A builder of automatic wiring cells needs a board receiving module: a guarded linear shuttle that carries one wire board past the placing robots and on to taping and discharge. Two robots lay 40 thin wires on the board, two to a slot. The wires' long ends hang down the front of the module while it moves, and must not snag or reach moving cables. Loose wires must stay put until they are taped. The air is dry, but wire scraps fall everywhere.

The board is the cell's own: 282 mm long and 13 mm wide, with a 4 mm ledge and a rib 8 mm high. It has 20 slots at 13 mm pitch, and a vee and a flat notch 270 mm apart in its rear edge. The cell's frame offers four rows of holes 520 mm apart, each with two M8 screws 80 mm apart and a 6 mm dowel. The cabinet supplies a three-phase 230 V servo drive, 24 V and air at 0.5 MPa.

This is a premium product: accuracy and uptime come before price. The maker builds special machines with its own milling and sheet-metal shops. Moulds and press tools cannot be paid back at this volume.

| Target | Limit |
|---|---|
| Volume | 20 a year |
| Payload, board and wires | 1 kg |
| Speed | 1 m/s |
| Distance between end stations | 1,568 mm, in at most 2 s |
| Repeatability at a station | 0.1 mm |
| Board's underside above frame | 277 mm |
| Length, width, height | 2,550 x 240 x 320 mm |
| Mass | 50 kg |
| Taping push on the wire supports | 50 N |
| Thumb on any one wire support | 50 N |
| Hand leaning on the front or its top | 150 N |
| Overrun past a travel limit at 1 m/s | no damage |
| Electrical power fails | board stays held |
| Missing or badly seated board | reported |

**Design reasoning**

**What the move and the hanging wires ask for**

At 1 m/s with 5 m/s² at each end, 1,568 mm takes 1.57 + 0.2 = 1.77 s. I estimate 6.8 kg moving, payload included, and 15 N of drag, so the drive needs 6.8 x 5 + 15 = 49 N. That is little. The hard loads are a carriage that overruns its limit, and people leaning on long thin sheet metal.

The wires set the cross-section. They start at the tray's rear, cross the board and hang at the front. Everything that moves in front must therefore lie behind one smooth face, and the tray must reach over that face without touching it.

**Driving two metres of track**

A ball screw is the first alternative. A 16 mm screw about 1.9 m long whips near 600 rev/min, while 1 m/s needs 1,875 rev/min even at 32 mm lead. A toothed belt reaches the speed and costs less, but its stretch lies between motor and tray, and it needs retensioning. I take an iron-core linear motor with 80 N continuous and 240 N peak thrust. A read head on the carriage follows a magnetic scale on the base at 1 µm resolution.

Eight 240 mm magnet plates cover 1,920 mm. The coil's teeth run 0.8 mm above the magnets. A 0.3 mm stainless strip lies in that gap and keeps scraps off them, with 0.5 mm left clear.

**A narrow track with the chain underneath**

Ordinary rail blocks straddle their rails, so they would need room between rail and magnets. I use a separate-type guide instead: two 15 mm rails with races on their outer flanks only, and four ball units outside them. The base stays 70 mm wide. The price is that the fitter sets the preload with four screws. The magnets' pull, estimated at 700 N and still to be measured, helps to hold the carriage down. A 50 N taping push 94 mm behind the middle tips it about the rail's flank with 50 x 59 = 3 N·m, and a hand's 150 N on the cover, 84 mm in front, with 150 x 49 = 7 N·m. Against both stand 700 x 35 = 24 N·m.

A cable chain on its side beside the track would take 2 x 45 + 23 = 113 mm. Added to the slide's 60 mm and the 109 mm behind the track's middle, that is 282 mm, over the 240 mm allowed. Standing upright under the base it costs height, which the 277 mm board level already provides. It has 37 links of 28 mm and is anchored near mid-stroke. The longer side of the travel, 877 mm, plus 142 mm of bend asks for 1,019 mm, and the chain has 1,036. The 8.5 mm motor cable bends at 5.3 times its diameter. It must be of the class for 5, which leaves little margin.

**Stopping a carriage that overruns**

The limit sensors trip 25 mm before the shock absorbers touch. At 240 N the carriage brakes at 35 m/s², so it needs 14 mm, plus 5 mm for the drive to react. If the drive pushes on instead, it brings 3.4 J of motion and 240 N x 35 mm = 8.4 J of work. Two absorbers at each end take 32 J. Over their 10 mm stroke, 12 J means 1.2 kN on average and perhaps 1.5 kN at the peak, so I size the stops for 2 kN. An 8 mm dowel carries it at 2,000 / 50 = 40 MPa in shear. It also crosses a 7.3 mm layer of filler and strip before it reaches the base, which adds about 2,000 x 3.65 / 50 = 146 MPa in bending.

**Holding the board and its wires**

The board sits on two seats and is pushed against two 3 mm pins, one in its vee and one at its flat. Two guided air cylinders of 10 mm bore do this with 39 N each. The vee's 45° sides hold 39 N along the track. A 1 kg payload asks for 5 N in service and 35 N when the drive brakes hardest. Each jaw also has a lip 0.3 mm above the board's ledge. A two-position valve without a return spring keeps the clamps shut when electricity fails.

A comb with 20 slots continues the board's slots to the rear. A slit silicone strip in it pinches the wires until they are taped. Steel fingers under the wires stand out 11 mm. A thumb 10 mm out puts 500 N·mm on a section of 3.2 x 1.5 mm, which is 417 MPa. Mild steel would bend, so the row is spring steel.

Two light beams run along the board. A seated board cuts the lower one; a perched board cuts the upper one as well.

**The guard and the cover that passes over it**

The guard is one 2,300 mm sheet with a chamfered top and a lip turned toward the track. The lip lies 3.5 mm above the slide and 5 mm below the tray's level. A curved cover on the tray reaches over it and drops 8 mm below its top, so wires pass from the cover to the guard's outside.

Four 4 mm brackets back the guard. At their 9 mm neck, 95 mm below the hand, a push on one bracket gives 14 N·m. The web alone would see 264 MPa, more than S235 allows. With 30 mm of the welded face working with it, the stress is about 130 MPa. The stitch welds therefore matter.

**Making twenty a year**

- The base is an aluminium extrusion. Its closed chambers cannot be milled, and a die is the one shaped tool I accept. Rail and magnet seats are milled in one set-up.
- Slide, adapter, tray, seats, comb, stops and stands are milled from 6061, with related seats cut from one zero.
- Guard, trough and brackets are laser-cut and folded steel; the cover is stainless. Except at the cover's rolled front, inside bend radii equal the sheet's thickness.
- Strip and finger row are flat laser cuttings.
- Rails, ball units, motor, encoder, absorbers, cylinders, valves, chain and connectors are bought.

**Lines, assembly and service**

The chain carries motor, encoder and signal cables and two 4 mm air tubes. Each tube forks on the carriage. The four branches and the signal cable pass under the guard's lip in a channel in the slide. Motor and encoder cables end in plugs on the carriage, so either can be changed alone.

The stands and rails go on first, then six magnet plates. The slide runs on over the free end and is preloaded before the last two plates, the strip and the stops go in. Trough and chain follow, then the tray, built on the bench. Guard and cover come last. Eight of the guard's screws lie below its lower edge, where a key reaches them from the front; four more enter from behind. Valves, distributor and travel sensors stay accessible from behind.

**Check against the brief**

- Volume: open; only the base needs its own die, and a quote must show that it pays back.
- Payload and speed: met; 49 N needed, 80 N continuous.
- Distance and time: met; 1,674 mm between limits, 1,568 mm in 1.77 s.
- Repeatability: to be tested.
- Board height: met, 277 mm.
- Envelope: met; 2,300 x 213 x 291 mm over fingers, cover and jaws.
- Mass: to be tested; about 40 kg estimated.
- Taping push: met. Taken at its notches' 14 x 12 mm throughout, the tray's 236 mm rim under the comb bends 50 x 236³ / (48 x 69,000 x 2,016) = 0.1 mm, at 9 MPa.
- Thumb: met, 417 MPa where hardened spring steel yields above 1,000.
- Hand on the guard: to be tested, because of the bracket necks. How far 150 N bends its lip toward the slide, 3.5 mm below, must be worked out too.
- Hand on the cover: to be tested. The sheet comes near 200 MPa if only 130 mm of its length carries the push. 304 yields near 210 MPa, so the sheet goes to 2 mm unless a plate calculation clears it.
- Overrun: to be tested. The absorbers take a carriage passing a limit at 1 m/s, 12 J against 32 J. But it stops at up to 1,500 / 6.8 = 220 m/s², so a full 1 kg pulls with 220 N against the vee's 39 N and drives the board forward off the vee's side. The seats' fences stop it after 1.5 mm, and it would need 2.5 mm to clear the pin. A fully loaded board must still be run into the absorbers at both ends, to see that it and its wires stay. A runaway at full thrust over half the track brings about 200 J, which no buffer here absorbs. So I set the drive to trip on overspeed, on following error and on loss of the encoder.
- Power failure: met at rest, while air pressure lasts. The cylinders have no springs, so lost air frees the board. A non-return valve ahead of the clamp valve therefore traps the air; how long it holds has to be tested. For service, a hand valve between the two vents it. In motion it is to be tested: the axis has no brake and can coast into its absorbers.
- Board reporting: to be tested. The upper beam's edge is level with a seated board's rib, so the threshold is set on a seated board.
- Frame: met; four stands at 520 mm, each with two M8 threads 80 mm apart and a 6 mm dowel hole.
- Wires: to be tested, for snags at the cover's edge and for the silicone's grip. Moving cables lie behind the guard.
- Scraps: open. A 1.2 mm wire end cannot pass the 0.5 mm under the coil and may jam it. The slide needs wipers ahead of the coil, which aren't in the model yet.
- Price: not costed.

design.py (build123d, millimetres) builds the pieces and their assembly, and ends with product, the parts list, where each made piece names the folder of its shop programs. Its other words: bodies: what moves as one, the first standing still; joins: how the copies of a body hold; joints: a tree, each at 0 in the pose drawn; stops: copies that meet at the end of a range; loops: pins that close a linkage; cables: drawn only; order: each copy with the way it comes from, and how far; show: about six seconds of the product at work; stands: false if it is held, hung or bolted down; mounted: what a wall, door or bench holds; limp: a chain's hinge; part_of: the larger machine; in_place: wound, tied or threaded where it sits; carries: the load of its use; yearly: how many are made in a year; spec: the ratings, loads, sizes and flows of such a product; aside: pushed off its place meanwhile; drives: what moves each axis; tools: tool points with their payload. Part 1 of 4:

FILE: design.py
"""Board receiving shuttle: a linear motor carries a clamping tray along a guarded track.

x runs across the track toward the guard's face, y along the track, z up.
"""
import math
from itertools import accumulate

from build123d import *


# ---- Holes and sheet
PITCH = {2: 0.4, 2.5: 0.45, 3: 0.5, 4: 0.7, 5: 0.8, 6: 1, 8: 1.25, 12: 1, 16: 1.5, 20: 1.5}
TAP_DRILL = {2.5: 2.05, 3: 2.5, 4: 3.3, 5: 4.2, 6: 5, 8: 6.8, 12: 11, 16: 14.5, 20: 18.5}
CLEAR = {2.5: 2.9, 3: 3.4, 4: 4.5, 5: 5.5, 6: 6.6}
COUNTERBORE = {2.5: 5, 3: 6.5, 4: 8, 5: 10}
CLINCH_HOLE = {3: 4.2, 4: 5.4}
PRESS, SLIP = -0.02, 0.02  # reamed holes against a dowel's size
LEAD_IN, CORNER_R, WELD_PLAY = 0.3, 3, 0.5
SHEET, BRACKET_T = 1.5, 2  # each is bent at an inside radius of its thickness

# ---- Base: an extrusion whose box is cut back at both ends
TRACK_L, BASE_W, BASE_Z = 2000, 70, 170
BASE_H, END_CUT = 40, 60  # box under the rail seats
END_T, RIB_W, RIB_H = 6, 40, 3.7
RIB_PLAY = 0.2  # the rear rail lies against the rib, and the front one is set parallel to it with a dial gauge
CHAMBER = [(2, 6), (24.5, 6), (24.5, 25), (30.5, 25), (30.5, 33.5), (2, 33.5)]
SLOT_H, SLOT_MOUTH, SLOT_LIP, SLOT_W, SLOT_DEPTH = 16, 6.2, 2, 11, 6.5  # T-slots
DUCT_XS, DUCT_H, DUCT_D, DUCT_MOUTH = (-18, -12), 2, 3.2, 2  # grooves behind the trough, whose lips keep the 2.5 leads in
SCALE_H, SCALE_W, SCALE_T, SCALE_L, SCALE_SINK = 32, 10, 1.4, 1780, 0.5
SEAT_Z, SLOT_Z, FLANK = BASE_Z + BASE_H, BASE_Z + SLOT_H, BASE_W / 2

# ---- Guide of the separate type: two rails, with two raceways on the outer flank, and ball units beside them
RAIL_W, RAIL_H, RAIL_PITCH, RAIL_HOLE, RAIL_SINK = 15, 14, 50, 5.5, 6
RAIL_SECTION = [(0.6, 0), (RAIL_W, 0), (RAIL_W, 0.8), (11.5, 3), (11.5, 5), (RAIL_W, 8.5), (RAIL_W, 11.5),
                (12.5, RAIL_H), (0, RAIL_H), (0, 0.6)]
RAIL_YS = [RAIL_PITCH * k for k in range(-19, 20)]
RAIL_SCREWS = [(s * (RIB_W / 2 + RAIL_HOLE), y) for s in (1, -1) for y in RAIL_YS]
RAIL_TOP = SEAT_Z + RAIL_H
UNIT_L, UNIT_Y, UNIT_OUT, UNIT_TOP, UNIT_PLAY = 71, 43.5, 54, 25, 0.05
UNIT_SCREW_X, UNIT_SCREW_YS, RACE_LEAD_IN = 46, (-20, 0, 20), 0.5
NIPPLE_X, NIPPLE_H, NIPPLE_THREAD = 43, 17, 4  # the nipples face along the track, and are greased with the guard on

# ---- Linear motor
MAGNET_L, MAGNET_COUNT, MAGNET_BACK, MAGNET_T, POLE_PITCH = 240, 8, 4, 3, 12
MAGNET_HOLES = [(x, 4 * POLE_PITCH * k) for x in (-16.5, 16.5) for k in range(-2, 3)]
MAGNET_YS = [(k - (MAGNET_COUNT - 1) / 2) * MAGNET_L for k in range(MAGNET_COUNT)]
MAGNET_SCREWS = [(x, y + at) for at in MAGNET_YS for x, y in MAGNET_HOLES]
MAGNET_Z, MAGNET_W = SEAT_Z + RIB_H, RIB_W - 0.4
STRIP_Z, STRIP_T, STRIP_PLAY = MAGNET_Z + MAGNET_BACK + MAGNET_T, 0.3, 0.75
FILLER_L = (TRACK_L - MAGNET_COUNT * MAGNET_L) / 2
COIL_L, COIL_W, COIL_H, COIL_R, AIR_GAP, COIL_LEAD_H = 170, 38, 20.5, 4, 0.8, 8.5
TOOTH_COUNT, TOOTH_PITCH, CORE_TOOTH, WINDING_H, ACTIVE_W, LEAD_SLEEVE = 12, 14, 5, 13, 26, 33
COIL_SCREWS = [(x, y) for x in (-10, 10) for y in (-55, 0, 55)]
COIL_Z = STRIP_Z + AIR_GAP

# ---- End stops, and the slide's shock absorbers
# Passing a limit at 1 m/s under full thrust, 6.8 kg bring 12 J and push with 1.5 kN; the two absorbers at each end take 32 J.
# The drive cuts a longer runaway short: it trips on overspeed, on following error and on loss of the encoder.
STOP_W, STOP_T, STOP_H, STOP_CHAMFER, STOP_RELIEF = 72, 25, 21, 2, 1.5
STOP_Y = (TRACK_L - STOP_T) / 2
STOP_HOLE_XS, STOP_HOLE_H, STOP_HOLE = (-28, 28), 14, 8
STOP_FOOT, STOP_FOOT_H, RELIEF_R = (36, 14, 3), RAIL_TOP - STRIP_Z - STRIP_T, 3.2
STOP_SCREW_XS, STOP_THREAD, STOP_DOWEL, STOP_DOWEL_SET, STOP_PRESS = (-11, 11), 10.5, 8, 10, -0.03
ABSORBER_XS, ABSORBER_Z, ABSORBER_D, ABSORBER_L, ABSORBER_STROKE = (-26, 26), RAIL_TOP + 8.5, 12, 66, 10
ABSORBER_ROD, ABSORBER_OUT = 3.5, 5  # the body stands out of the slide, and its collar ends the stroke

# ---- Guard and chain trough
GUARD_L, GUARD_Y = 2300, 35
GUARD_FACE, GUARD_LIP, GUARD_FOOT, GUARD_TOP, GUARD_CHAMFER = 102, 46, 20, 255, 20
TROUGH_BACK, TROUGH_FRONT, TROUGH_FLOOR, TROUGH_TOP = -5, 53.5, 40, 167
GUARD_PATH = [(GUARD_FACE, GUARD_FOOT), (GUARD_FACE, GUARD_TOP - GUARD_CHAMFER),
              (GUARD_FACE - GUARD_CHAMFER, GUARD_TOP), (GUARD_LIP, GUARD_TOP)]
TROUGH_PATH = [(TROUGH_BACK, TROUGH_TOP), (TROUGH_BACK, TROUGH_FLOOR), (TROUGH_FRONT, TROUGH_FLOOR), (TROUGH_FRONT, 0)]
GUARD_IN, MITRE = GUARD_FACE - SHEET, SHEET * math.tan(math.radians(22.5))
# The ends' tabs lie inside the trough, so the guard draws off to the front
TAB_X, TAB_L, TAB_HOLE, TAB_ZS, TAB_FOOT, TAB_TOP, TAB_ROOT = TROUGH_BACK + SHEET, 22, 13, (65, 125), 44, 140, 4
TAB_SCREWS = [(GUARD_Y + e * (GUARD_L / 2 - TAB_HOLE), z) for e in (-1, 1) for z in TAB_ZS]
END_FLOOR, END_STEP = TROUGH_FLOOR + SHEET + WELD_PLAY, TROUGH_FRONT + SHEET + WELD_PLAY
END_OUTLINE = [(TAB_X, TAB_FOOT), (TAB_X + TAB_ROOT, TAB_FOOT), (TAB_X + TAB_ROOT, END_FLOOR), (END_STEP, END_FLOOR, CORNER_R),
               (END_STEP, GUARD_FOOT), (GUARD_IN, GUARD_FOOT),
               (GUARD_IN, GUARD_TOP - GUARD_CHAMFER - MITRE, 2), (GUARD_FACE - GUARD_CHAMFER - MITRE, GUARD_TOP - SHEET, 2),
               (GUARD_LIP, GUARD_TOP - SHEET), (GUARD_LIP, TROUGH_TOP, 1), (TAB_X, TROUGH_TOP)]
RIB_X, RIB_T, RIB_FLANGE_W, RIB_WEB_Y = TROUGH_FRONT + SHEET, 4, 59, 28  # guard brackets
RIB_NECK, RIB_TOP = 91.5, 230  # their webs back the guard's face up to its chamfer
RIB_PATH = [(GUARD_IN, RIB_WEB_Y), (RIB_X, RIB_WEB_Y), (RIB_X, RIB_WEB_Y - RIB_FLANGE_W)]
RIB_OUTLINE = [(RIB_X, 2), (70, 2), (GUARD_IN, 24), (GUARD_IN, RIB_TOP), (RIB_NECK, RIB_TOP), (RIB_NECK, 140), (70, 38), (RIB_X, 38)]

# ---- Stands: they tie base, trough and guard together; M8 and a 6 H7 dowel mate with the cell's frame
STAND_YS, STAND_T, STAND_PAIR = (-780, -260, 260, 780), 25, (-6.5, 6.5)
STAND_BACK, STAND_HEEL, STAND_TOP, STAND_RELIEF = -49.5, -65, 196, 9
STAND_CORNERS = [(TROUGH_BACK, TROUGH_FLOOR), (-FLANK, BASE_Z)]
STAND_OUTLINE = [(STAND_HEEL, 0), (TROUGH_FRONT, 0), (TROUGH_FRONT, TROUGH_FLOOR, 3), STAND_CORNERS[0],
                 (TROUGH_BACK, BASE_Z), STAND_CORNERS[1], (-FLANK, STAND_TOP, 1), (STAND_BACK, STAND_TOP, 3),
                 (STAND_BACK, BASE_Z, 20), (STAND_HEEL, TROUGH_FLOOR, 20)]
TROUGH_SCREW_ZS, GUARD_SCREW_Z, STAND_THREAD = (85, 120), 14, 12
TROUGH_SCREWS = [(y, z) for y in STAND_YS for z in TROUGH_SCREW_ZS]
FRAME_SCREW_XS, FRAME_THREAD, FRAME_DOWEL_X, FRAME_DOWEL, FRAME_DOWEL_DEPTH = (-50, 30), 16, -10, 6, 12

# ---- Connector plate on the trough's back, with valves and distributor on its outside; places are (y, z) from its middle
PANEL_Y, PANEL_Z, PANEL_L, PANEL_H, PANEL_T = -90, 89, 300, 90, 8
PANEL_WINDOW = (272, 76, 5)
PANEL_SCREWS = [(y, z) for y in (-143, 143) for z in (-30, 30)]
PORTS = {name: (y, -24) for name, y in (("motor", -55), ("encoder", 20), ("shut", 60), ("open", 85), ("signal", 120))}
PANEL_PORTS = {12: [PORTS["shut"], PORTS["open"]], 16: [PORTS["encoder"]], 20: [PORTS["signal"], PORTS["motor"]]}
VALVE_AT, VALVE_L, VALVE_W, VALVE_T, VALVE_NOSE, INLET_L = (70, 24), 90, 14, 18, 24, 12
VALVE_HOLE_YS, VALVE_COIL_YS, VALVE_PORT_YS = (-20, 20), (-38, 38), {"supply": -10, "shut": 0, "open": 10}
HUB_AT, HUB_L, HUB_W, HUB_T, HUB_HOLE_YS, HUB_TRUNK_Y = (-68, 24), 132, 24, 18, (-61, 61), -47  # the distributor
HUB_SPARE_Y, *HUB_PORT_YS = range(-28, 53, 16)
VALVE_SCREWS = [(VALVE_AT[0] + y, VALVE_AT[1]) for y in VALVE_HOLE_YS]
HUB_SCREWS = [(HUB_AT[0] + y, HUB_AT[1]) for y in HUB_HOLE_YS]
# Ahead of the clamp valve, a non-return valve traps the clamps' air; it is screwed into a hand valve that vents them for service
VENT_AT, VENT_L, VENT_W, VENT_HOLE_ZS, VENT_INLET, VENT_LEVER = (11.5, 16), 50, 18, (-21.5, 21.5), -12, 12
VENT_SCREWS = [(VENT_AT[0], VENT_AT[1] + z) for z in VENT_HOLE_ZS]
CHECK_L, CHECK_THREAD = 24, 4.5
# Angled plugs: thread, body, mouth to lead, axis to the lead's exit
M8_PLUG, M12_PLUG, PLUG_THREAD = (8, 9.5, 18, 22), (12, 18, 33, 36), 6

# ---- Earthing: each lug has a screw of its own in a flat face, and a toothed washer that bites through the coat
LUG_T, LUG_L, LUG_BARREL, WASHER_T, LUG_THREAD = 0.8, 14, 4, 0.5, 6.5
EARTH_IN, EARTH_DOWN, EARTH_UP = (-105, -26), (-122, -17), (-143, 0)  # on the connector plate, the last outside
PANEL_LUGS = {EARTH_IN: 0, EARTH_DOWN: -90}
BASE_LUG, GUARD_LUG_Y, SLIDE_LUG_Y = (-29.5, -205), -22, -23  # under the base, on a guard bracket, on the slide's face
EARTH_Y, STRAP_Y = PANEL_Y + EARTH_DOWN[0], STAND_YS[1] + GUARD_LUG_Y
TROUGH_LUGS = {(36, EARTH_Y): 180, (30, STRAP_Y): 0}

# ---- Slide; from here on y counts from the carriage's middle
CARRIAGE_Y = 15
SLIDE_L, SLIDE_W, SLIDE_T, LIP_H, LIP_PLAY, LEAD_GAP = 196, 120, 15, 10, 0.3, 16
SLIDE_Z, SLIDE_FACE, LIP_L = SEAT_Z + UNIT_TOP, SLIDE_W / 2, 2 * UNIT_Y + UNIT_L
SLIDE_TOP = SLIDE_Z + SLIDE_T
POCKET_L, POCKET_R, BOSS_W, BOSS_SINK = COIL_L + 2, COIL_R + 0.2, 74, 4  # a boss at each end holds two absorbers
COIL_POCKET_W, COIL_SINK, BOSS_T = COIL_W + 0.4, COIL_Z + COIL_H - SLIDE_Z, (SLIDE_L - POCKET_L) / 2
UNIT_SCREWS = [(s * UNIT_SCREW_X, e * UNIT_Y + y) for s in (1, -1) for e in (-1, 1) for y in UNIT_SCREW_YS]
UNIT_HEAD_SINK, COIL_HEAD_SINK = 10.5, 4.4
PRELOAD_YS, PRELOAD_DROP = (-56, -31, 31, 56), 4.5
SLIDE_DOWELS, DOWEL, DOWEL_SET = [(-26, 0), (26, 0)], 4, 9.5
FACE_SCREW_H, FACE_THREAD = 7.5, 8
ABSORBER_Y = SLIDE_L / 2 + ABSORBER_OUT
TRAVEL = TRACK_L - 2 * (STOP_T + ABSORBER_STROKE + ABSORBER_Y)
# Four tubes and the signal cable pass under the guard's lip in a channel, held down by a clamp that is flush with the slide
CHANNEL_X, CHANNEL_Y, CHANNEL_W, CHANNEL_DEPTH, CHANNEL_R = 22, -65, 44, 6.5, 6.5
KEEPER_X, KEEPER_W, KEEPER_PAIR, KEEPER_SINK, KEEPER_THREAD = 54.5, 9, (-18, 18), 3.2, 5.5
SIGNAL_LANE, TUBE_LANES = -11, (-4, 0.5, 5, 9.5)  # from the channel's middle
KEEPER_SCREWS, CHANNEL_FLOOR = [(KEEPER_X, CHANNEL_Y + y) for y in KEEPER_PAIR], SLIDE_TOP - CHANNEL_DEPTH

# ---- Read head on the slide's front face; flag on its rear face, and travel switches in the rear T-slot
HEAD_Y, HEAD_L, HEAD_W, HEAD_GAP, HEAD_SCREW_X, BRACKET_PAIR = UNIT_Y, 36, 20, 0.5, 48, (-10, 10)
HEAD_X, HEAD_Z, HEAD_COLLAR = FLANK - SCALE_SINK + SCALE_T + HEAD_GAP, BASE_Z + SCALE_H, 2
HANGER_Z, HANGER_RISE = SLIDE_Z + FACE_SCREW_H, 6.5  # brackets hang from their screws in the slide's faces
KEY_HOLE, KEY_DROP = 5, FACE_SCREW_H + PRELOAD_DROP  # a key reaches the preload screws through them
HEAD_DROP, HEAD_SET = HANGER_Z - HEAD_Z - SCALE_W / 2, 2
HEAD_PATH = [(-20, -HEAD_DROP), (BRACKET_T, -HEAD_DROP), (BRACKET_T, HANGER_RISE)]
FORK_H, FORK_GAP, FORK_ROOT = 14.5, 5, 6  # the light forks' gap, from the T-slot; the flag passes over the stands
FLAG_Y, FLAG_L, FLAG_PAIR, FLAG_DROP = 30, 80, (-25, 25), HANGER_Z - SLOT_Z - FORK_H + SHEET / 2
FLAG_PATH = [(-17, -FLAG_DROP), (SHEET, -FLAG_DROP), (SHEET, HANGER_RISE)]
OVERRUN = 25  # the limits trip this far before the absorbers; from 1 m/s the drive needs 5 to react and 14 to stop
LIMIT_PAIR, LIMIT_FLANGE, LIMIT_W, LIMIT_UP, LIMIT_DOWN = (-9.5, 9.5), 3, 15, 21, 6
LIMIT_YS = [FLAG_Y + e * (TRAVEL / 2 - OVERRUN + FLAG_L / 2) for e in (-1, 1)]
HOME_Y, HOME_W, HOME_UP, HOME_DOWN, HOME_PAIR, HOME_GRIP = 870, 18, 26, 6, (-5.5, 5.5), 15
# Leads enter and leave the base's grooves through slots across its underside: {y: width}
CROSSINGS, CROSSING_DEPTH = {**dict.fromkeys([*LIMIT_YS, HOME_Y], 22), PANEL_Y + HUB_AT[0] + HUB_PORT_YS[1]: 56}, 3.2

# ---- Cable chain and its lines: (diameter, x in the chain)
CHAIN_X, CHAIN_W, CHAIN_H, CHAIN_PITCH, CHAIN_RUN, CHAIN_BEND = 24, 44, 23, 28, 16, 5  # run and bend count links
CHAIN_END_Y, CHAIN_END_L, CHAIN_SCREWS = 71, 30, [(-10, 9), (10, 9)]
CHAIN_CHEEK, CHAIN_PIN, CHAIN_PLAY, CHAIN_SOLE, CHAIN_PAD, CHAIN_NUT_SEAT = 4.5, 6, 0.2, 6, 6, 2.5
LINK_COUNT, LINK_TURN, LINK_PLAY = 2 * CHAIN_RUN + CHAIN_BEND, 180 / CHAIN_BEND, 0.2  # a hinge's turn, and the last one's play past straight
CHAIN_R, CHAIN_LOW = CHAIN_PITCH / 2 / math.sin(math.radians(LINK_TURN / 2)), TROUGH_FLOOR + SHEET + CHAIN_H / 2
CHAIN_HIGH = CHAIN_LOW + 2 * CHAIN_R
# The cables are screened TPE chain cables for bends of 5 diameters; the motor's is 7 G 0.5 and lies behind a divider
TUBE_D, PUSH_IN, DIVIDER_X = 4, 12, 17.5
LINES = {"motor": (8.5, 11.5), "signal": (5, 22), "open": (TUBE_D, 27.5), "shut": (TUBE_D, 32.5), "encoder": (5, 38)}
CLAMP_Y, CLAMP_L, CLAMP_T, CLAMP_PAIR, CLAMP_BITE = 59, 50, 12, (-21, 21), 0.2  # strain relief at the fixed end
ANCHOR_HOLES = {4: [(CHAIN_X + x, CHAIN_END_Y + y) for x, y in CHAIN_SCREWS], 3: [(CHAIN_X + x, CLAMP_Y) for x in CLAMP_PAIR]}

# ---- Chain arm: a shelf under the base between two hangers; x counts from the slide's face
ARM_SCREW_YS, ARM_GAP, ARM_X0, ARM_X1, ARM_NOTCH = (-92, -38, 71, 91), (-32, 64), -56, -14, 2.5
SHELF_Z, ARM_FACE = CHAIN_HIGH + CHAIN_H / 2 + CHAIN_PAD, SLIDE_FACE + BRACKET_T
ARM_DROP = HANGER_Z - SHELF_Z
ARM_PATH = [(ARM_X0, -ARM_DROP), (BRACKET_T, -ARM_DROP), (BRACKET_T, HANGER_RISE)]
ARM_PLAN = [(BRACKET_T, SLIDE_L / 2), (ARM_X0, SLIDE_L / 2, CORNER_R), (ARM_X0, ARM_GAP[0], 5), (ARM_X1, -SLIDE_L / 2, 5),
            (BRACKET_T, -SLIDE_L / 2), (BRACKET_T, ARM_GAP[0]), (ARM_X1, ARM_GAP[0], CORNER_R), (ARM_X1, ARM_GAP[1], CORNER_R),
            (BRACKET_T, ARM_GAP[1])]
# Tubes and signal cable are tied under the shelf and rise on the near hanger, where each tube forks for the two cylinders
RISER_YS = {"shut": -50, "open": -72, "signal": -88}
SPLITTER_Z, SPLITTER_L, SPLITTER_T, SPLITTER_HOLE = 178, 35, 9.5, 18
TIE_T, TIE_W, SHELF_TIE_X, SHELF_TIE_YS, SHELF_TIE_SPAN, RISER_TIE_Z, RISER_TIE_SPAN = 1, 2.5, 27, (12, -18), 16, 185, 6
SPLITTER_YS = [RISER_YS["shut"], RISER_YS["open"]]

# ---- Motor socket on the carriage: the coil's own lead ends in it, and its plug lies level with the chain
SOCKET_X, SOCKET_W, SOCKET_REACH, SOCKET_SLOT, SOCKET_SLOT_DROP = 76, 30, 28, 9, 20
SOCKET_THREAD, SOCKET_HOLE, SOCKET_NECK, SOCKET_BACK = 16, 16.2, 6, 14
SOCKET_Z = CHAIN_HIGH + M12_PLUG[2] + SOCKET_NECK
SOCKET_PATH = [(0, HANGER_RISE), (0, SOCKET_Z - HANGER_Z), (SOCKET_REACH, SOCKET_Z - HANGER_Z)]

# ---- Adapter and tray
ADAPTER_BACK, ADAPTER_FRONT, ADAPTER_L, ADAPTER_T, ADAPTER_SINK = -47, 42, 76, 10, 5.5
TUBE_X, TUBE_GROOVE_W, TUBE_GROOVE_DEPTH = -8, 6, 5
TRAY_BACK, TRAY_FRONT, TRAY_L, TRAY_T, DECK_T = -98, 6, 340, 14, 17
TRAY_Z = SLIDE_TOP + ADAPTER_T
DECK_Z = TRAY_Z + DECK_T
REBATE_W, REBATE_H = 8, 5
GROOVE_YS, GROOVE_W, GROOVE_FLOOR = (-135, 135), 24, 9
DECK_L = 2 * GROOVE_YS[1] - GROOVE_W
WINDOW_X, WINDOW_W, WINDOW_L, WINDOW_R = -70.5, 27, 236, 4.5
FIX_YS = (-25, 25)
RIM_NOTCH_W = 13  # two notches under the window's rear rim, level with the rebate
TRAY_SCREWS, TRAY_DOWELS, TRAY_HEAD_SINK = [(-34, y) for y in FIX_YS], [(-42, y) for y in FIX_YS], 7
UNDER_SCREWS, UNDER_THREAD = [(-19, y) for y in FIX_YS], 10
FRONT_SCREWS = [(34, y) for y in FIX_YS]

# ---- Curved cover
COVER_FACE, COVER_R, COVER_DROP, COVER_GAP = 104, 20, 31.5, 0.3
COVER_H = DECK_T + SHEET
COVER_PATH = [(COVER_FACE, COVER_H - COVER_DROP), (COVER_FACE, COVER_H), (TRAY_FRONT + COVER_GAP, COVER_H), (TRAY_FRONT + COVER_GAP, 0)]
COVER_RADII = (COVER_R - SHEET, SHEET)
CHEEK_BACK, CHEEK_LEG, CHEEK_R = 14, 95, 10
CHEEK_OUTLINE = [(CHEEK_BACK, 0), (CHEEK_LEG, 0, CHEEK_R), (CHEEK_LEG, COVER_H - COVER_DROP),
                 (COVER_FACE - SHEET, COVER_H - COVER_DROP), (COVER_FACE - SHEET, DECK_T, COVER_R - SHEET), (CHEEK_BACK, DECK_T)]
COVER_SCREW_X, COVER_SCREW_YS = 14.5, (-142, 0, 142)
COVER_RAIL_L, COVER_RAIL_W, COVER_RAIL_THREAD = 296, 10, 9

# ---- Comb, board and seats; x counts from the tray's back edge, heights from its deck
SLOT_COUNT, SLOT_PITCH, WIRE_SLOT, WIRE_LEAD_IN = 20, 13, 3.5, 1
SLOT_YS = [(k - (SLOT_COUNT - 1) / 2) * SLOT_PITCH for k in range(SLOT_COUNT)]
COMB_L, COMB_W, COMB_H, COMB_FLOOR, TOOTH_W = 284, 15, 8, 4, 7.5
# A slit silicone strip backs the teeth and pinches wires of 1.2 to 1.7 until they are taped; the fingers pass through it
GRIP_L, GRIP_T, GRIP_FOOT, GRIP_TOP, GRIP_SLIT, GRIP_PLAY = 256, 3, 2, 10, 1, 0.2
GRIP_X = TOOTH_W - (GRIP_T + GRIP_PLAY) / 2
FINGER_W, FINGER_OUT, SPINE_L, SPINE_PLAY, SPINE_R = 3.2, 11, SLOT_COUNT * SLOT_PITCH, 0.2, 2.7
SPINE_SCREWS = [((TOOTH_W + COMB_W) / 2, k * SLOT_PITCH) for k in (-9, -6, -3, 0, 3, 6, 9)]
COMB_SCREW_X, COMB_PIN_X, COMB_THREAD, PIN = 4.5, 10.5, 5, 3
BOARD_X, BOARD_W, BOARD_L, BOARD_T, BOARD_RIB_W = 16, 13, 282, 4, 8
DATUM_X, NOTCH_R, FLAT_NOTCH_W = 17, 1, 7  # a vee and a flat seat on the two datum pins
SEAT_L, SEAT_W, SEAT_H = 44, GROOVE_W - 0.2, DECK_T - GROOVE_FLOOR
FENCE_X, FENCE_H, FENCE_LEAD_IN, FORK_W, FORK_R = 30.5, 5, 1, 14, 3.2
SEAT_SCREW_X, COMB_PIN_SET, COMB_PIN_SLOT = 24, 6.5, 0.6  # the far comb pin stands in a slot
DATUM_L, DATUM_SET, DATUM_NOSE = 20, 13.5, 2.5  # a datum pin goes on through its seat and dowels it to the tray
COLLAR_D, COLLAR_T, COLLAR_SINK = 5, 1, 1.1  # its collar is shut in between the two

# ---- Clamps: shut on the board, each cylinder has 1 of its 10 of stroke left, so the air presses the jaw on
CYLINDER_X, CYLINDER_L, CYLINDER_W, CYLINDER_H, STROKE = -52.5, 35, 20, 13, 9
BORE, ROD, CAP_L, PISTON_L, PORT_DEPTH = 10, 4, 9, 7, 4
CYLINDER_SCREWS, PORT_XS = [(17.5, -7.5), (17.5, 7.5)], {"open": CAP_L / 2, "shut": CYLINDER_L - CAP_L / 2}  # from the nose
UNDER_SINK, PORT_HOLE, ELBOW_DROP, ELBOW_REACH = 4.5, 8.5, 6.5, 17
ELBOW_POCKET_Y, ELBOW_POCKET_W, ELBOW_POCKET_L, ELBOW_POCKET_DEPTH = 116, 13, 52, 7  # room for elbow, tube and finger
SWITCH_Y, SWITCH_H, SWITCH_L, SWITCH_HOLE_X, SWITCH_HOLE = 8.2, 9, 18, -9, 4
# A sensor's tail and side, when its tip lies over the piston of a shut and of an open clamp
SWITCHES = {"shut": (CYLINDER_X + 26, -1), "open": (CYLINDER_X + 26 + STROKE, 1)}
SWITCH_LOCK, SWITCH_LOCK_Y = 4, SWITCH_Y + 1.7  # its grub screw jams it in the slot
TABLE_L, TABLE_W, TABLE_TOP, END_PLATE = 38, 12, 18, 3
GROOVE_Z = TRAY_Z + GROOVE_FLOOR
JAW_X, JAW_Z = CYLINDER_X - STROKE - END_PLATE, GROOVE_Z + TABLE_TOP
JAW_W, JAW_T, JAW_NOSE, JAW_LIP, JAW_CHAMFER, JAW_PLAY, JAW_SCREW_XS = 8, 3.5, 3, 7.5, 3, 0.3, (10, 30)
JAW_DROP, JAW_UNDER, JAW_COUNTERSINK = 12, JAW_Z - DECK_Z - BOARD_T - JAW_PLAY, 5.6
# The near jaw is set to shut first: the vee draws the board along with 21 N, and an acetal pad holds it back with 9
PAD_D, PAD_T, PAD_HOLE, PAD_PRESS, PAD_DROP = 4, 1.5, 2, 0.06, JAW_Z - DECK_Z - BOARD_T / 2

# ---- Board sensor: two fibre pairs and their amplifier. A seated board cuts the lower beam, a perched or reversed one the upper too.
HOLDER_X, HOLDER_W, HOLDER_T, HOLDER_H, BEAM_HOLE = -76, 15, 11, 14, 2
HOLDER_YS = [e * (TRAY_L - HOLDER_T) / 2 for e in (-1, 1)]
HOLDER_PAIR, HOLDER_THREAD, HOLDER_SINK = (-4.7, 4.7), 6, 3
BEAMS = {-1.5: 9, 1.5: 12}  # a head's place, outward from the holder's middle, and its beam's height
FIBRE_D, FIBRE_BORE, FIBRE_L, FIBRE_TIP, FIBRE_LOCK_H = 2, 2.1, 10, 1.5, 6
AMP_X, AMP_Y, AMP_L, AMP_W, AMP_H = -55, -152, 42, 15, 10
AMP_EAR, AMP_EAR_SINK, AMP_LAMP = (11, -11.5), 5, (-17, -7)
AMP_HOLE, AMP_THREAD, AMP_EAR_T = (-11, 0), 6.5, 4

# ---- Junction board under the cover; sockets are (x, end, ways)
PCB_X, PCB_W, PCB_L, PCB_T, PCB_LIFT, PCB_HOLES = 48.5, 54, 54, 1.6, 4, [(-12.5, -9), (-12.5, 9)]
PCB_SOCKETS = {"trunk": (-16.5, -1, 8), "board": (18.5, -1, 4),
               **{f"{name} {state}": (x, end, 3) for name, end in (("near", -1), ("far", 1)) for state, x in (("shut", -2), ("open", 7.5))}}
PCB_Z, PLUG_H, PLUG_OUT = TRAY_Z + PCB_LIFT, 4.8, 3
PLUG_Z = PCB_Z + PCB_T + PLUG_H / 2
CLIP_X, CLIP_Y, CLIP_T = COVER_SCREW_X + COVER_RAIL_W / 2, 98, 5.6  # clips keep the leads off the guard's lip

ON = (Align.CENTER, Align.CENTER, Align.MIN)
UNDER = (Align.CENTER, Align.CENTER, Align.MAX)
FROM_X = (Align.MIN, Align.CENTER, Align.MIN)
ALONG_X = (Align.MIN, Align.CENTER, Align.CENTER)
ABOVE, BELOW, FRONT, REAR, TURNED = (0, 0, 0), (180, 0, 0), (0, 90, 0), (0, -90, 0), (0, 0, 180)
NEAR, FAR = (90, 0, 0), (-90, 0, 0)


# ---- Features that the pieces share
def at(x, y, z, side=ABOVE):
    return Location((x, y, z), side)


def level(points, z, side=ABOVE):
    return [at(x, y, z, side) for x, y in points]


def outline(points):
    """A polygon; a point's third number rounds that corner."""
    with BuildSketch() as sketch:
        area = sum(a[0] * b[1] - b[0] * a[1] for a, b in zip(points, points[1:] + points[:1]))
        Polygon(*[p[:2] for p in (points if area > 0 else points[::-1])], align=None)
        for x, y, radius in (p for p in points if len(p) == 3):
            fillet(sketch.vertices().sort_by_distance((x, y, 0))[0], radius)
    return sketch.sketch


def folded(path, t, radii=None):
    """The section of a bent sheet that lies to the left of path."""
    ways = [(Vector(b) - Vector(a)).normalized() for a, b in zip(path, path[1:])]
    one, other = [], []
    for k, (point, a, b) in enumerate(zip(path, ways[:1] + ways, ways + ways[-1:])):
        across = Vector(point) + Vector(-a.Y - b.Y, a.X + b.X) * (t / (1 + a.dot(b)))
        rounds = [(), ()]
        if 0 < k < len(path) - 1:
            r = radii[k - 1] if radii else t
            rounds = [(r + t,), (r,)] if a.cross(b).Z > 0 else [(r,), (r + t,)]
        one.append((*point, *rounds[0]))
        other.append((across.X, across.Y, *rounds[1]))
    return outline(one + other[::-1])


def drilled(d, depth):
    Cylinder(d / 2, depth, align=UNDER, mode=Mode.SUBTRACT)


def tapped(size, depth):
    """A blind thread, drilled three pitches deeper."""
    drilled(size, depth)
    drilled(TAP_DRILL[size], depth + 3 * PITCH[size])


def counterbored(size, sink, depth):
    drilled(CLEAR[size], depth)
    drilled(COUNTERBORE[size], sink)


def countersunk(d, mouth, depth):
    drilled(d, depth)
    Cone(d / 2, mouth / 2, (mouth - d) / 2, align=UNDER, mode=Mode.SUBTRACT)


def reamed(d, depth):
    countersunk(d, d + 2 * LEAD_IN, depth)


# ---- Made pieces of the track
def base_section(stock=0.0):
    """The extrusion's section, with machining stock on the rail and magnet seats."""
    with BuildSketch() as section:
        Rectangle(BASE_W, BASE_H + stock, align=(Align.CENTER, Align.MIN))
        fillet(section.vertices().group_by(Axis.Y)[0], 1)
        with Locations((-RIB_PLAY / 2, 0)):
            Rectangle(RIB_W - RIB_PLAY + 2 * stock, BASE_H + RIB_H + stock, align=(Align.CENTER, Align.MIN))
        for s in (-1, 1):
            add(outline([(s * x, z, 2) for x, z in CHAMBER]), mode=Mode.SUBTRACT)
            with Locations((s * (FLANK - (SLOT_LIP + SLOT_DEPTH) / 2), SLOT_H)):
                RectangleRounded(SLOT_DEPTH - SLOT_LIP, SLOT_W, 0.5, mode=Mode.SUBTRACT)
            with Locations((s * FLANK, SLOT_H)):
                Rectangle(SLOT_DEPTH, SLOT_MOUTH, mode=Mode.SUBTRACT)
        with Locations([(x, DUCT_H) for x in DUCT_XS]):
            Circle(DUCT_D / 2, mode=Mode.SUBTRACT)
            Rectangle(DUCT_MOUTH, DUCT_H, align=(Align.CENTER, Align.MAX), mode=Mode.SUBTRACT)
        with Locations((FLANK, SCALE_H)):
            Rectangle(2 * SCALE_SINK, SCALE_W + 0.4, mode=Mode.SUBTRACT)
    return section.sketch


def make_base():
    with BuildPart() as base:
        extrude(Plane.XZ * base_section(), TRACK_L / 2, both=True)
        with Locations((0, -TRACK_L / 2), (0, TRACK_L / 2)):
            Box(BASE_W, 2 * END_CUT, BASE_H - END_T, align=ON, mode=Mode.SUBTRACT)
        for y, width in CROSSINGS.items():
            with Locations((0, y)):
                Box(BASE_W, width, CROSSING_DEPTH, align=ON, mode=Mode.SUBTRACT)
        with Locations(at(*BASE_LUG, 0, BELOW)):
            tapped(4, LUG_THREAD)
        with Locations(level(RAIL_SCREWS, BASE_H)):
            drilled(4, END_T + 2)
        wall = END_T + RIB_H + 2
        with Locations(level(MAGNET_SCREWS, BASE_H + RIB_H)):
            drilled(3, wall)
        with Locations(level([(0, -STOP_Y), (0, STOP_Y)], BASE_H + RIB_H)):
            reamed(STOP_DOWEL + SLIP, wall)
        with Locations(level([(x, e * STOP_Y) for x in STOP_SCREW_XS for e in (-1, 1)], BASE_H + RIB_H)):
            drilled(CLEAR[6], wall)
    return base.part


def make_end_filler():
    """Closes the magnet channel under a stop; the origin is under the stop's middle."""
    with BuildPart() as filler:
        with BuildSketch():
            with Locations((0, (STOP_T - FILLER_L) / 2)):
                Rectangle(MAGNET_W, FILLER_L)
            with Locations([(x, 0) for x in STOP_SCREW_XS]):
                Circle(CLEAR[6] / 2, mode=Mode.SUBTRACT)
        extrude(amount=MAGNET_BACK + MAGNET_T)
        with Locations((0, 0, MAGNET_BACK + MAGNET_T)):
            reamed(STOP_DOWEL + SLIP, MAGNET_BACK + MAGNET_T)
    return filler.part


def make_magnet_cover():
    """Hard-rolled 301 is slightly magnetic, so the magnets hold the strip flat; the stops clamp its ends."""
    with BuildPart() as strip:
        with BuildSketch():
            Rectangle(MAGNET_W, TRACK_L)
            with Locations((0, -STOP_Y), (0, STOP_Y)):
                Circle(STOP_DOWEL / 2 + STRIP_PLAY, mode=Mode.SUBTRACT)
                with Locations([(x, 0) for x in STOP_SCREW_XS]):
                    Circle(6 / 2 + STRIP_PLAY, mode=Mode.SUBTRACT)
        extrude(amount=STRIP_T)
    return strip.part


def make_end_stop():
    """Its foot stands on strip and filler, so the screws clamp through solid; a dowel takes the blow."""
    with BuildPart() as stop:
        Box(STOP_W, STOP_T, STOP_H, align=ON)
        chamfer(stop.edges().filter_by(Axis.Y).group_by(Axis.Z)[-1], STOP_CHAMFER)
        with BuildSketch():
            with Locations((0, -STOP_T / 2), (0, STOP_T / 2)):
                RectangleRounded(RIB_W, STOP_T - STOP_FOOT[1], RELIEF_R)
        extrude(amount=STOP_RELIEF, mode=Mode.SUBTRACT)
        with BuildSketch():
            RectangleRounded(*STOP_FOOT)
        extrude(amount=-STOP_FOOT_H)
        with Locations([at(x, -STOP_T / 2, STOP_HOLE_H, NEAR) for x in STOP_HOLE_XS]):
            drilled(STOP_HOLE, STOP_T)
        with Locations([at(x, 0, -STOP_FOOT_H, BELOW) for x in STOP_SCREW_XS]):
            tapped(6, STOP_THREAD)
        with Locations(at(0, 0, -STOP_FOOT_H, BELOW)):
            reamed(STOP_DOWEL + STOP_PRESS, STOP_DOWEL_SET + 1)
    return stop.part


def make_stand():
    with BuildPart() as stand:
        with BuildSketch(Plane.XZ):
            add(outline(STAND_OUTLINE))
            with Locations(STAND_CORNERS):
                Circle(STAND_RELIEF / 2, mode=Mode.SUBTRACT)
        extrude(amount=STAND_T / 2, both=True)
        with Locations([at(STAND_BACK, y, SLOT_Z, REAR) for y in STAND_PAIR]):
            drilled(CLEAR[5], -FLANK - STAND_BACK)
        with Locations([at(TROUGH_BACK, 0, z, FRONT) for z in TROUGH_SCREW_ZS]
                       + [at(TROUGH_FRONT, y, GUARD_SCREW_Z, FRONT) for y in STAND_PAIR]):
            tapped(5, STAND_THREAD)
        with Locations([at(x, 0, 0, BELOW) for x in FRAME_SCREW_XS]):
            tapped(8, FRAME_THREAD)
        with Locations(at(FRAME_DOWEL_X, 0, 0, BELOW)):
            reamed(FRAME_DOWEL, FRAME_DOWEL_DEPTH)
    return stand.part


def trough_holes():
    """Diameters and places in the back wall (y, z), the floor (x, y) and the flange (y, z)."""
    wall = {CLEAR[5]: TROUGH_SCREWS + TAB_SCREWS, CLEAR[4]: [(PANEL_Y + y, PANEL_Z + z) for y, z in PANEL_SCREWS]}
    floor = {CLEAR[size]: [(x, CARRIAGE_Y + y) for x, y in places] for size, places in ANCHOR_HOLES.items()}
    floor[CLINCH_HOLE[4]] = list(TROUGH_LUGS)
    flange = {CLEAR[5] + WELD_PLAY: [(y + dy, GUARD_SCREW_Z) for y in STAND_YS for dy in STAND_PAIR] + [(STRAP_Y, GUARD_SCREW_Z)]}
    return wall, floor, flange


def make_chain_trough():
    wall, floor, flange = trough_holes()
    with BuildPart() as trough:
        extrude(Plane.XZ.offset(-GUARD_Y) * folded(TROUGH_PATH, SHEET), GUARD_L / 2, both=True)
        for plane, holes in ((Plane.YZ.offset(TROUGH_BACK), wall), (Plane.XY.offset(TROUGH_FLOOR), floor),
                             (Plane.YZ.offset(TROUGH_FRONT), flange)):
            with BuildSketch(plane):
                for d, places in holes.items():
                    with Locations(places):
                        Circle(d / 2)
            extrude(amount=SHEET, mode=Mode.SUBTRACT)
        with BuildSketch(Plane.YZ.offset(TROUGH_BACK)):
            with Locations((PANEL_Y, PANEL_Z)):
                RectangleRounded(*PANEL_WINDOW)
        extrude(amount=SHEET, mode=Mode.SUBTRACT)
    return trough.part


def make_guard_plate():
    with BuildPart() as guard:
        extrude(Plane.XZ * folded(GUARD_PATH, SHEET), GUARD_L / 2, both=True)
    return guard.part


def guard_end_path():
    return [(TAB_X, TAB_L), (TAB_X, 0), (GUARD_IN, 0)]


def make_near_guard_end():
    with BuildPart() as end:
        extrude(folded(guard_end_path(), SHEET), GUARD_TOP)
        extrude(Plane.XZ * outline(END_OUTLINE), TAB_L, both=True, mode=Mode.INTERSECT)
        with BuildSketch(Plane.YZ.offset(TAB_X)):
            add(outline([(TAB_ROOT, TROUGH_TOP), (TAB_L, TAB_TOP), (TAB_L, TROUGH_TOP)]))
            with Locations([(TAB_HOLE, z) for z in TAB_ZS]):
                Circle(CLINCH_HOLE[4] / 2)
        extrude(amount=SHEET, mode=Mode.SUBTRACT)
    return end.part


def make_far_guard_end():
    with BuildPart() as end:
        add(make_near_guard_end())
        mirror(about=Plane.XZ, mode=Mode.REPLACE)
    return end.part


def make_guard_bracket():
    with BuildPart() as bracket:
        extrude(folded(RIB_PATH, RIB_T), GUARD_TOP)
        extrude(Plane.XZ * outline(RIB_OUTLINE), RIB_FLANGE_W, both=True, mode=Mode.INTERSECT)
        with Locations([at(RIB_X, y, GUARD_SCREW_Z, REAR) for y in STAND_PAIR]):
            drilled(CLEAR[5] + WELD_PLAY, RIB_T)
        with Locations(at(RIB_X, GUARD_LUG_Y, GUARD_SCREW_Z, REAR)):
            drilled(4, RIB_T)
    return bracket.part


def make_connector_plate():
    """z = 0 is the face that lies on the trough."""
    with BuildPart() as plate:
        with BuildSketch():
            RectangleRounded(PANEL_L, PANEL_H, CORNER_R)
        extrude(amount=-PANEL_T)
        for size, places in {**PANEL_PORTS, 4: [*PANEL_SCREWS, *PANEL_LUGS, EARTH_UP], 3: VALVE_SCREWS + HUB_SCREWS + VENT_SCREWS}.items():
            with Locations(places):
                drilled(size, PANEL_T)
    return plate.part


# ---- Made pieces of the carriage
def slide_face_screws():
    """Side (1 is the front), y, size and depth."""
    return [*[(1, y + dy, 3, FACE_THREAD) for y in (0, HEAD_Y) for dy in BRACKET_PAIR], *[(1, y, 4, FACE_THREAD) for y in ARM_SCREW_YS],
            (1, SLIDE_LUG_Y, 4, LUG_THREAD), *[(-1, FLAG_Y + y, 3, FACE_THREAD) for y in FLAG_PAIR]]


def make_slide():
    with BuildPart() as slide:
        Box(SLIDE_W, SLIDE_L, SLIDE_T, align=ON)
        fillet(slide.edges().filter_by(Axis.Z), CORNER_R)
        # The rear lip is the ball units' shoulder; the front lip carries their preload screws.
        with BuildSketch():
            Rectangle(SLIDE_W, LIP_L)
            with Locations((LIP_PLAY / 2, 0)):
                Rectangle(2 * UNIT_OUT + LIP_PLAY, LIP_L, mode=Mode.SUBTRACT)
            Rectangle(SLIDE_W, LEAD_GAP, align=(Align.MIN, Align.CENTER), mode=Mode.SUBTRACT)
            with GridLocations(0, SLIDE_L - BOSS_T, 1, 2):
                Rectangle(BOSS_W, BOSS_T)
        extrude(amount=-LIP_H)
        for width, depth in ((BOSS_W, BOSS_SINK), (COIL_POCKET_W, COIL_SINK)):
            with BuildSketch():
                RectangleRounded(width, POCKET_L, POCKET_R)
            extrude(amount=depth, mode=Mode.SUBTRACT)
        with BuildSketch(Plane.XY.offset(SLIDE_T)):
            with Locations((CHANNEL_X, CHANNEL_Y)):
                RectangleRounded(SLIDE_W, CHANNEL_W, CHANNEL_R, align=(Align.MIN, Align.CENTER))
        extrude(amount=-CHANNEL_DEPTH, mode=Mode.SUBTRACT)
        with Locations(level(KEEPER_SCREWS, SLIDE_T - CHANNEL_DEPTH)):
            tapped(3, KEEPER_THREAD)
        for places, sink in ((UNIT_SCREWS, UNIT_HEAD_SINK), (COIL_SCREWS, COIL_HEAD_SINK)):
            with Locations(level(places, SLIDE_T)):
                counterbored(4, sink, SLIDE_T)
        with Locations(level(TRAY_SCREWS + FRONT_SCREWS, SLIDE_T)):
            drilled(5, SLIDE_T)
        with Locations(level(SLIDE_DOWELS, SLIDE_T)):
            reamed(DOWEL + PRESS, SLIDE_T)
        with Locations([at(SLIDE_FACE, y, -PRELOAD_DROP, FRONT) for y in PRELOAD_YS]):
            drilled(4, SLIDE_FACE - UNIT_OUT)
        for s, y, size, depth in slide_face_screws():
            with Locations(at(s * SLIDE_FACE, y, FACE_SCREW_H, FRONT if s > 0 else REAR)):
                tapped(size, depth)
        with Locations([at(x, e * SLIDE_L / 2, ABSORBER_Z - SLIDE_Z, side) for e, side in ((-1, NEAR), (1, FAR)) for x in ABSORBER_XS]):
            drilled(ABSORBER_D, BOSS_T)
    return slide.part


def make_head_bracket():
    with BuildPart() as bracket:
        extrude(Plane.XZ * folded(HEAD_PATH, BRACKET_T), HEAD_L / 2, both=True)
        with BuildSketch(Plane.YZ):
            with Locations([(y, 0) for y in BRACKET_PAIR]):
                SlotOverall(CLEAR[3] + HEAD_SET, CLEAR[3], rotation=90)
            with Locations([(y - HEAD_Y, -KEY_DROP) for y in PRELOAD_YS[2:]]):
                Circle(KEY_HOLE / 2)
        extrude(amount=BRACKET_T, mode=Mode.SUBTRACT)
        with Locations([at(HEAD_SCREW_X - SLIDE_FACE, y, -HEAD_DROP, BELOW) for y in BRACKET_PAIR]):
            drilled(CLINCH_HOLE[3], BRACKET_T)
    return bracket.part


def make_flag():
    with BuildPart() as flag:
        extrude(Plane.XZ * folded(FLAG_PATH, SHEET), FLAG_L / 2, both=True)
        with Locations([at(SHEET, y, 0, FRONT) for y in FLAG_PAIR]):
            drilled(CLEAR[3], SHEET)
    return flag.part


def arm_holes():
    """Diameters and places in the shelf (x, y) and in the hangers (y, z)."""
    shelf = {CLEAR[4]: [(x - SLIDE_FACE, y) for x, y in ANCHOR_HOLES[4]],
             CLEAR[3]: [(SHELF_TIE_X - SLIDE_FACE + s * (SHELF_TIE_SPAN + TIE_T) / 2, y) for y in SHELF_TIE_YS for s in (-1, 1)]}
    hangers = {CLEAR[4]: [(y, 0) for y in ARM_SCREW_YS], KEY_HOLE: [(PRELOAD_YS[0], -KEY_DROP)],
               CLINCH_HOLE[3]: [(y, SPLITTER_Z + SPLITTER_HOLE - HANGER_Z) for y in SPLITTER_YS],
               CLEAR[3]: [(RISER_YS["signal"] + s * (RISER_TIE_SPAN + TIE_T) / 2, RISER_TIE_Z - HANGER_Z) for s in (-1, 1)]}
    return shelf, hangers


def make_chain_arm():
    shelf, hangers = arm_holes()
    with BuildPart() as arm:
        extrude(Plane.XZ * folded(ARM_PATH, BRACKET_T), SLIDE_L, both=True)
        extrude(outline(ARM_PLAN), ARM_DROP, both=True, mode=Mode.INTERSECT)
        for plane, holes in ((Plane.XY.offset(-ARM_DROP), shelf), (Plane.YZ, hangers)):
            with BuildSketch(plane):
                for d, places in holes.items():
                    with Locations(places):
                        Circle(d / 2)
            extrude(amount=BRACKET_T, mode=Mode.SUBTRACT)
        with BuildSketch(Plane.YZ):
            with Locations((CHANNEL_Y, HANGER_RISE)):
                RectangleRounded(CHANNEL_W, 2 * (HANGER_RISE + ARM_NOTCH), CORNER_R)
        extrude(amount=BRACKET_T, mode=Mode.SUBTRACT)
    return arm.part


def make_socket_bracket():
    """The coil's lead drops into the slot between the screws."""
    with BuildPart() as bracket:
        extrude(Plane.XZ * folded(SOCKET_PATH, BRACKET_T), SOCKET_W / 2, both=True)
        with BuildSketch(Plane.YZ):
            SlotOverall(2 * SOCKET_SLOT_DROP, SOCKET_SLOT, rotation=90)
            with Locations([(y, 0) for y in BRACKET_PAIR]):
                Circle(CLEAR[3] / 2)
        extrude(amount=BRACKET_T, mode=Mode.SUBTRACT)
        with Locations(at(SOCKET_X - SLIDE_FACE, 0, SOCKET_Z - HANGER_Z, BELOW)):
            drilled(SOCKET_HOLE, BRACKET_T)
    return bracket.part


def keeper_grooves():
    """Middle, width and depth."""
    first, last, signal = TUBE_LANES[0], TUBE_LANES[-1], LINES["signal"][0]
    return [(SIGNAL_LANE, signal + 0.5, signal - CLAMP_BITE), ((first + last) / 2, last - first + TUBE_D + 0.5, TUBE_D - CLAMP_BITE)]


def make_line_keeper():
    with BuildPart() as keeper:
        Box(KEEPER_W, CHANNEL_W - 0.4, CHANNEL_DEPTH, align=ON)
        for y, width, depth in keeper_grooves():
            with Locations((0, y)):
                Box(KEEPER_W, width, depth, align=ON, mode=Mode.SUBTRACT)
        with Locations([(0, y, CHANNEL_DEPTH) for y in KEEPER_PAIR]):
            counterbored(3, KEEPER_SINK, CHANNEL_DEPTH)
    return keeper.part


def make_cable_clamp():
    """One half of a strain relief; z = 0 is the split, and each groove is shallower than half its line."""
    with BuildPart() as clamp:
        with BuildSketch(Plane.XZ):
            Rectangle(CLAMP_L, CHAIN_H / 2, align=(Align.CENTER, Align.MAX))
            for d, x in LINES.values():
                with Locations((x - CHAIN_X, CLAMP_BITE)):
                    Circle(d / 2, mode=Mode.SUBTRACT)
        extrude(amount=CLAMP_T / 2, both=True)
        with Locations([(x, 0) for x in CLAMP_PAIR]):
            drilled(CLEAR[3], CHAIN_H / 2)
    return clamp.part

def make_tray_adapter():
    with BuildPart() as adapter:
        with Locations((ADAPTER_BACK, 0)):
            Box(ADAPTER_FRONT - ADAPTER_BACK, ADAPTER_L, ADAPTER_T, align=FROM_X)
        fillet(adapter.edges().filter_by(Axis.Z), CORNER_R)
        with Locations((TUBE_X, 0, ADAPTER_T)):
            Box(TUBE_GROOVE_W, ADAPTER_L, TUBE_GROOVE_DEPTH, align=UNDER, mode=Mode.SUBTRACT)
        with Locations(level(TRAY_SCREWS, ADAPTER_T)):
            drilled(CLEAR[5], ADAPTER_T)
        with Locations(level(FRONT_SCREWS, ADAPTER_T) + level(UNDER_SCREWS, 0, BELOW)):
            counterbored(5, ADAPTER_SINK, ADAPTER_T)
        with Locations([at(COVER_SCREW_X, y, 0, BELOW) for y in FIX_YS]):
            counterbored(4, ADAPTER_SINK, ADAPTER_T)
        with Locations(level(TRAY_DOWELS, ADAPTER_T)):
            reamed(DOWEL + PRESS, ADAPTER_T)
        with Locations(level(SLIDE_DOWELS, 0, BELOW)):
            reamed(DOWEL + SLIP, ADAPTER_T)
        with Locations([(PCB_X + x, y, ADAPTER_T) for x, y in PCB_HOLES]):
            drilled(3, ADAPTER_T)
    return adapter.part


def in_grooves(places):
    return [(x, y + groove) for groove in GROOVE_YS for x, y in places]


CYLINDER_FIXINGS = in_grooves([(CYLINDER_X + x, y) for x, y in CYLINDER_SCREWS])
SEAT_FIXINGS = in_grooves([(TRAY_BACK + SEAT_SCREW_X, 0)])
COMB_FIXINGS = in_grooves([(TRAY_BACK + COMB_SCREW_X, 0)])
DATUM_HOLES = in_grooves([(TRAY_BACK + DATUM_X, 0)])
PORT_HOLES = in_grooves([(CYLINDER_X + x, 0) for x in PORT_XS.values()])
ELBOW_POCKETS = [(x, math.copysign(ELBOW_POCKET_Y, y)) for x, y in PORT_HOLES]
SWITCH_HOLES = in_grooves([(SWITCH_HOLE_X, s * SWITCH_Y) for _, s in SWITCHES.values()])
FIBRE_HEADS = [(HOLDER_X, y + e * out, TRAY_Z + TRAY_T + beam + FIBRE_TIP) for y, e in zip(HOLDER_YS, (-1, 1)) for out, beam in BEAMS.items()]
FIBRE_HOLES = [place[:2] for place in FIBRE_HEADS]
HOLDER_FIXINGS = [(HOLDER_X + x, y) for y in HOLDER_YS for x in HOLDER_PAIR]
AMP_EAR_AT, AMP_HOLE_AT = [(AMP_X + x, AMP_Y + y) for x, y in (AMP_EAR, AMP_HOLE)]


def make_tray():
    width = TRAY_FRONT - TRAY_BACK
    with BuildPart() as tray:
        with Locations((TRAY_BACK, 0)):
            Box(width, TRAY_L, TRAY_T, align=FROM_X)
            Box(width, DECK_L, DECK_T, align=FROM_X)
            Box(REBATE_W, TRAY_L, REBATE_H, align=FROM_X, mode=Mode.SUBTRACT)
        with Locations([(TRAY_BACK, y) for y in FIX_YS]):
            Box(WINDOW_X - TRAY_BACK, RIM_NOTCH_W, REBATE_H, align=FROM_X, mode=Mode.SUBTRACT)
        with Locations([(TRAY_BACK, y, GROOVE_FLOOR) for y in GROOVE_YS]):
            Box(width, GROOVE_W, DECK_T, align=FROM_X, mode=Mode.SUBTRACT)
        with BuildSketch():
            with Locations((WINDOW_X, 0)):
                RectangleRounded(WINDOW_W, WINDOW_L, WINDOW_R)
        extrude(amount=DECK_T, mode=Mode.SUBTRACT)
        with BuildSketch():
            with Locations(ELBOW_POCKETS):
                SlotOverall(ELBOW_POCKET_L, ELBOW_POCKET_W, rotation=90)
        extrude(amount=ELBOW_POCKET_DEPTH, mode=Mode.SUBTRACT)
        with Locations(level(DATUM_HOLES, GROOVE_FLOOR)):
            drilled(COUNTERBORE[3], COLLAR_SINK)
        with Locations(level(DATUM_HOLES, GROOVE_FLOOR - COLLAR_SINK)):
            reamed(PIN + SLIP, GROOVE_FLOOR)
        with Locations(level(TRAY_SCREWS, DECK_T)):
            counterbored(5, TRAY_HEAD_SINK, DECK_T)
        with Locations(at(*AMP_EAR_AT, TRAY_T)):
            counterbored(3, AMP_EAR_SINK, TRAY_T)
        with Locations(level(TRAY_DOWELS, 0, BELOW)):
            reamed(DOWEL + SLIP, DECK_T)
        with Locations(level(UNDER_SCREWS, 0, BELOW)):
            tapped(5, UNDER_THREAD)
        with Locations(at(*AMP_HOLE_AT, 0, BELOW)):
            tapped(3, AMP_THREAD)
        with Locations(level(CYLINDER_FIXINGS + SEAT_FIXINGS, 0, BELOW)):
            counterbored(3, UNDER_SINK, GROOVE_FLOOR)
        with Locations(level(HOLDER_FIXINGS, 0, BELOW)):
            counterbored(2.5, HOLDER_SINK, TRAY_T)
        for d, places in ((CLEAR[3], COMB_FIXINGS), (FIBRE_BORE, FIBRE_HOLES), (PORT_HOLE, PORT_HOLES), (SWITCH_HOLE, SWITCH_HOLES)):
            with Locations(level(places, 0, BELOW)):
                drilled(d, TRAY_T)
    return tray.part


def make_cover():
    with BuildPart() as cover:
        extrude(Plane.XZ * folded(COVER_PATH, SHEET, COVER_RADII), TRAY_L / 2, both=True)
        with Locations([(COVER_SCREW_X, y, COVER_H) for y in COVER_SCREW_YS]):
            drilled(CLEAR[3], SHEET)
    return cover.part


def make_cover_cheek():
    with BuildPart() as cheek:
        extrude(outline(CHEEK_OUTLINE), SHEET)
    return cheek.part


def make_cover_rail():
    with BuildPart() as rail:
        Box(COVER_RAIL_W, COVER_RAIL_L, DECK_T, align=ON)
        with Locations([(0, y, DECK_T) for y in COVER_SCREW_YS]):
            tapped(3, COVER_RAIL_THREAD)
        with Locations([at(0, y, 0, BELOW) for y in FIX_YS]):
            tapped(4, COVER_RAIL_THREAD)
    return rail.part


def wire_slots(floor, width=WIRE_SLOT, top=COMB_H):
    """The row of slots across a comb, each with a lead-in for the wires."""
    half, mouth = width / 2, width / 2 + WIRE_LEAD_IN
    side = [(half, floor), (half, top - WIRE_LEAD_IN), (mouth, top)]
    slot = outline(side + [(-y, z) for y, z in side[::-1]])
    with BuildSketch() as slots:
        with Locations([(y, 0) for y in SLOT_YS]):
            add(slot)
    return slots.sketch


def make_comb_bar():
    with BuildPart() as bar:
        Box(COMB_W, COMB_L, COMB_H, align=FROM_X)
        extrude(Plane.YZ * wire_slots(COMB_FLOOR), COMB_W, mode=Mode.SUBTRACT)
        with BuildSketch(Plane.XY.offset(COMB_FLOOR)):
            with Locations((TOOTH_W, 0)):
                RectangleRounded(COMB_W, SPINE_L + 2 * SPINE_PLAY, SPINE_R, align=(Align.MIN, Align.CENTER))
        extrude(amount=COMB_H, mode=Mode.SUBTRACT)
        with BuildSketch(Plane.XY.offset(GRIP_FOOT)):
            with Locations((GRIP_X, 0)):
                SlotOverall(SPINE_L, GRIP_T + GRIP_PLAY, rotation=90)
        extrude(amount=COMB_H, mode=Mode.SUBTRACT)
        with Locations(level(SPINE_SCREWS, COMB_FLOOR)):
            drilled(2.5, COMB_FLOOR)
        with Locations(level(in_grooves([(COMB_SCREW_X, 0)]), 0, BELOW)):
            tapped(3, COMB_THREAD)
        with Locations(at(COMB_PIN_X, GROOVE_YS[0], 0, BELOW)):
            reamed(PIN + SLIP, COMB_THREAD)
        with BuildSketch():
            with Locations((COMB_PIN_X, GROOVE_YS[1])):
                SlotCenterToCenter(COMB_PIN_SLOT, PIN + 2 * SLIP, rotation=90)
        extrude(amount=COMB_THREAD, mode=Mode.SUBTRACT)
    return bar.part


def make_wire_grip():
    """y is the height above the comb's underside."""
    with BuildPart() as grip:
        with BuildSketch():
            with Locations((0, GRIP_FOOT)):
                Rectangle(GRIP_L, GRIP_TOP - GRIP_FOOT, align=(Align.CENTER, Align.MIN))
            with Locations([(y, COMB_FLOOR) for y in SLOT_YS]):
                Rectangle(FINGER_W, SHEET, align=(Align.CENTER, Align.MIN), mode=Mode.SUBTRACT)
            add(wire_slots(COMB_FLOOR, GRIP_SLIT, GRIP_TOP), mode=Mode.SUBTRACT)
        extrude(amount=GRIP_T)
    return grip.part


def make_finger_row():
    with BuildPart() as row:
        with BuildSketch():
            with Locations((COMB_W, 0)):
                RectangleRounded(COMB_W - TOOTH_W - SPINE_PLAY, SPINE_L, SPINE_R, align=(Align.MAX, Align.CENTER))
            reach = FINGER_OUT + COMB_W - 1
            with Locations([(reach / 2 - FINGER_OUT, y) for y in SLOT_YS]):
                SlotOverall(reach, FINGER_W)
            with Locations(SPINE_SCREWS):
                Circle(CLEAR[2.5] / 2, mode=Mode.SUBTRACT)
        extrude(amount=SHEET)
    return row.part
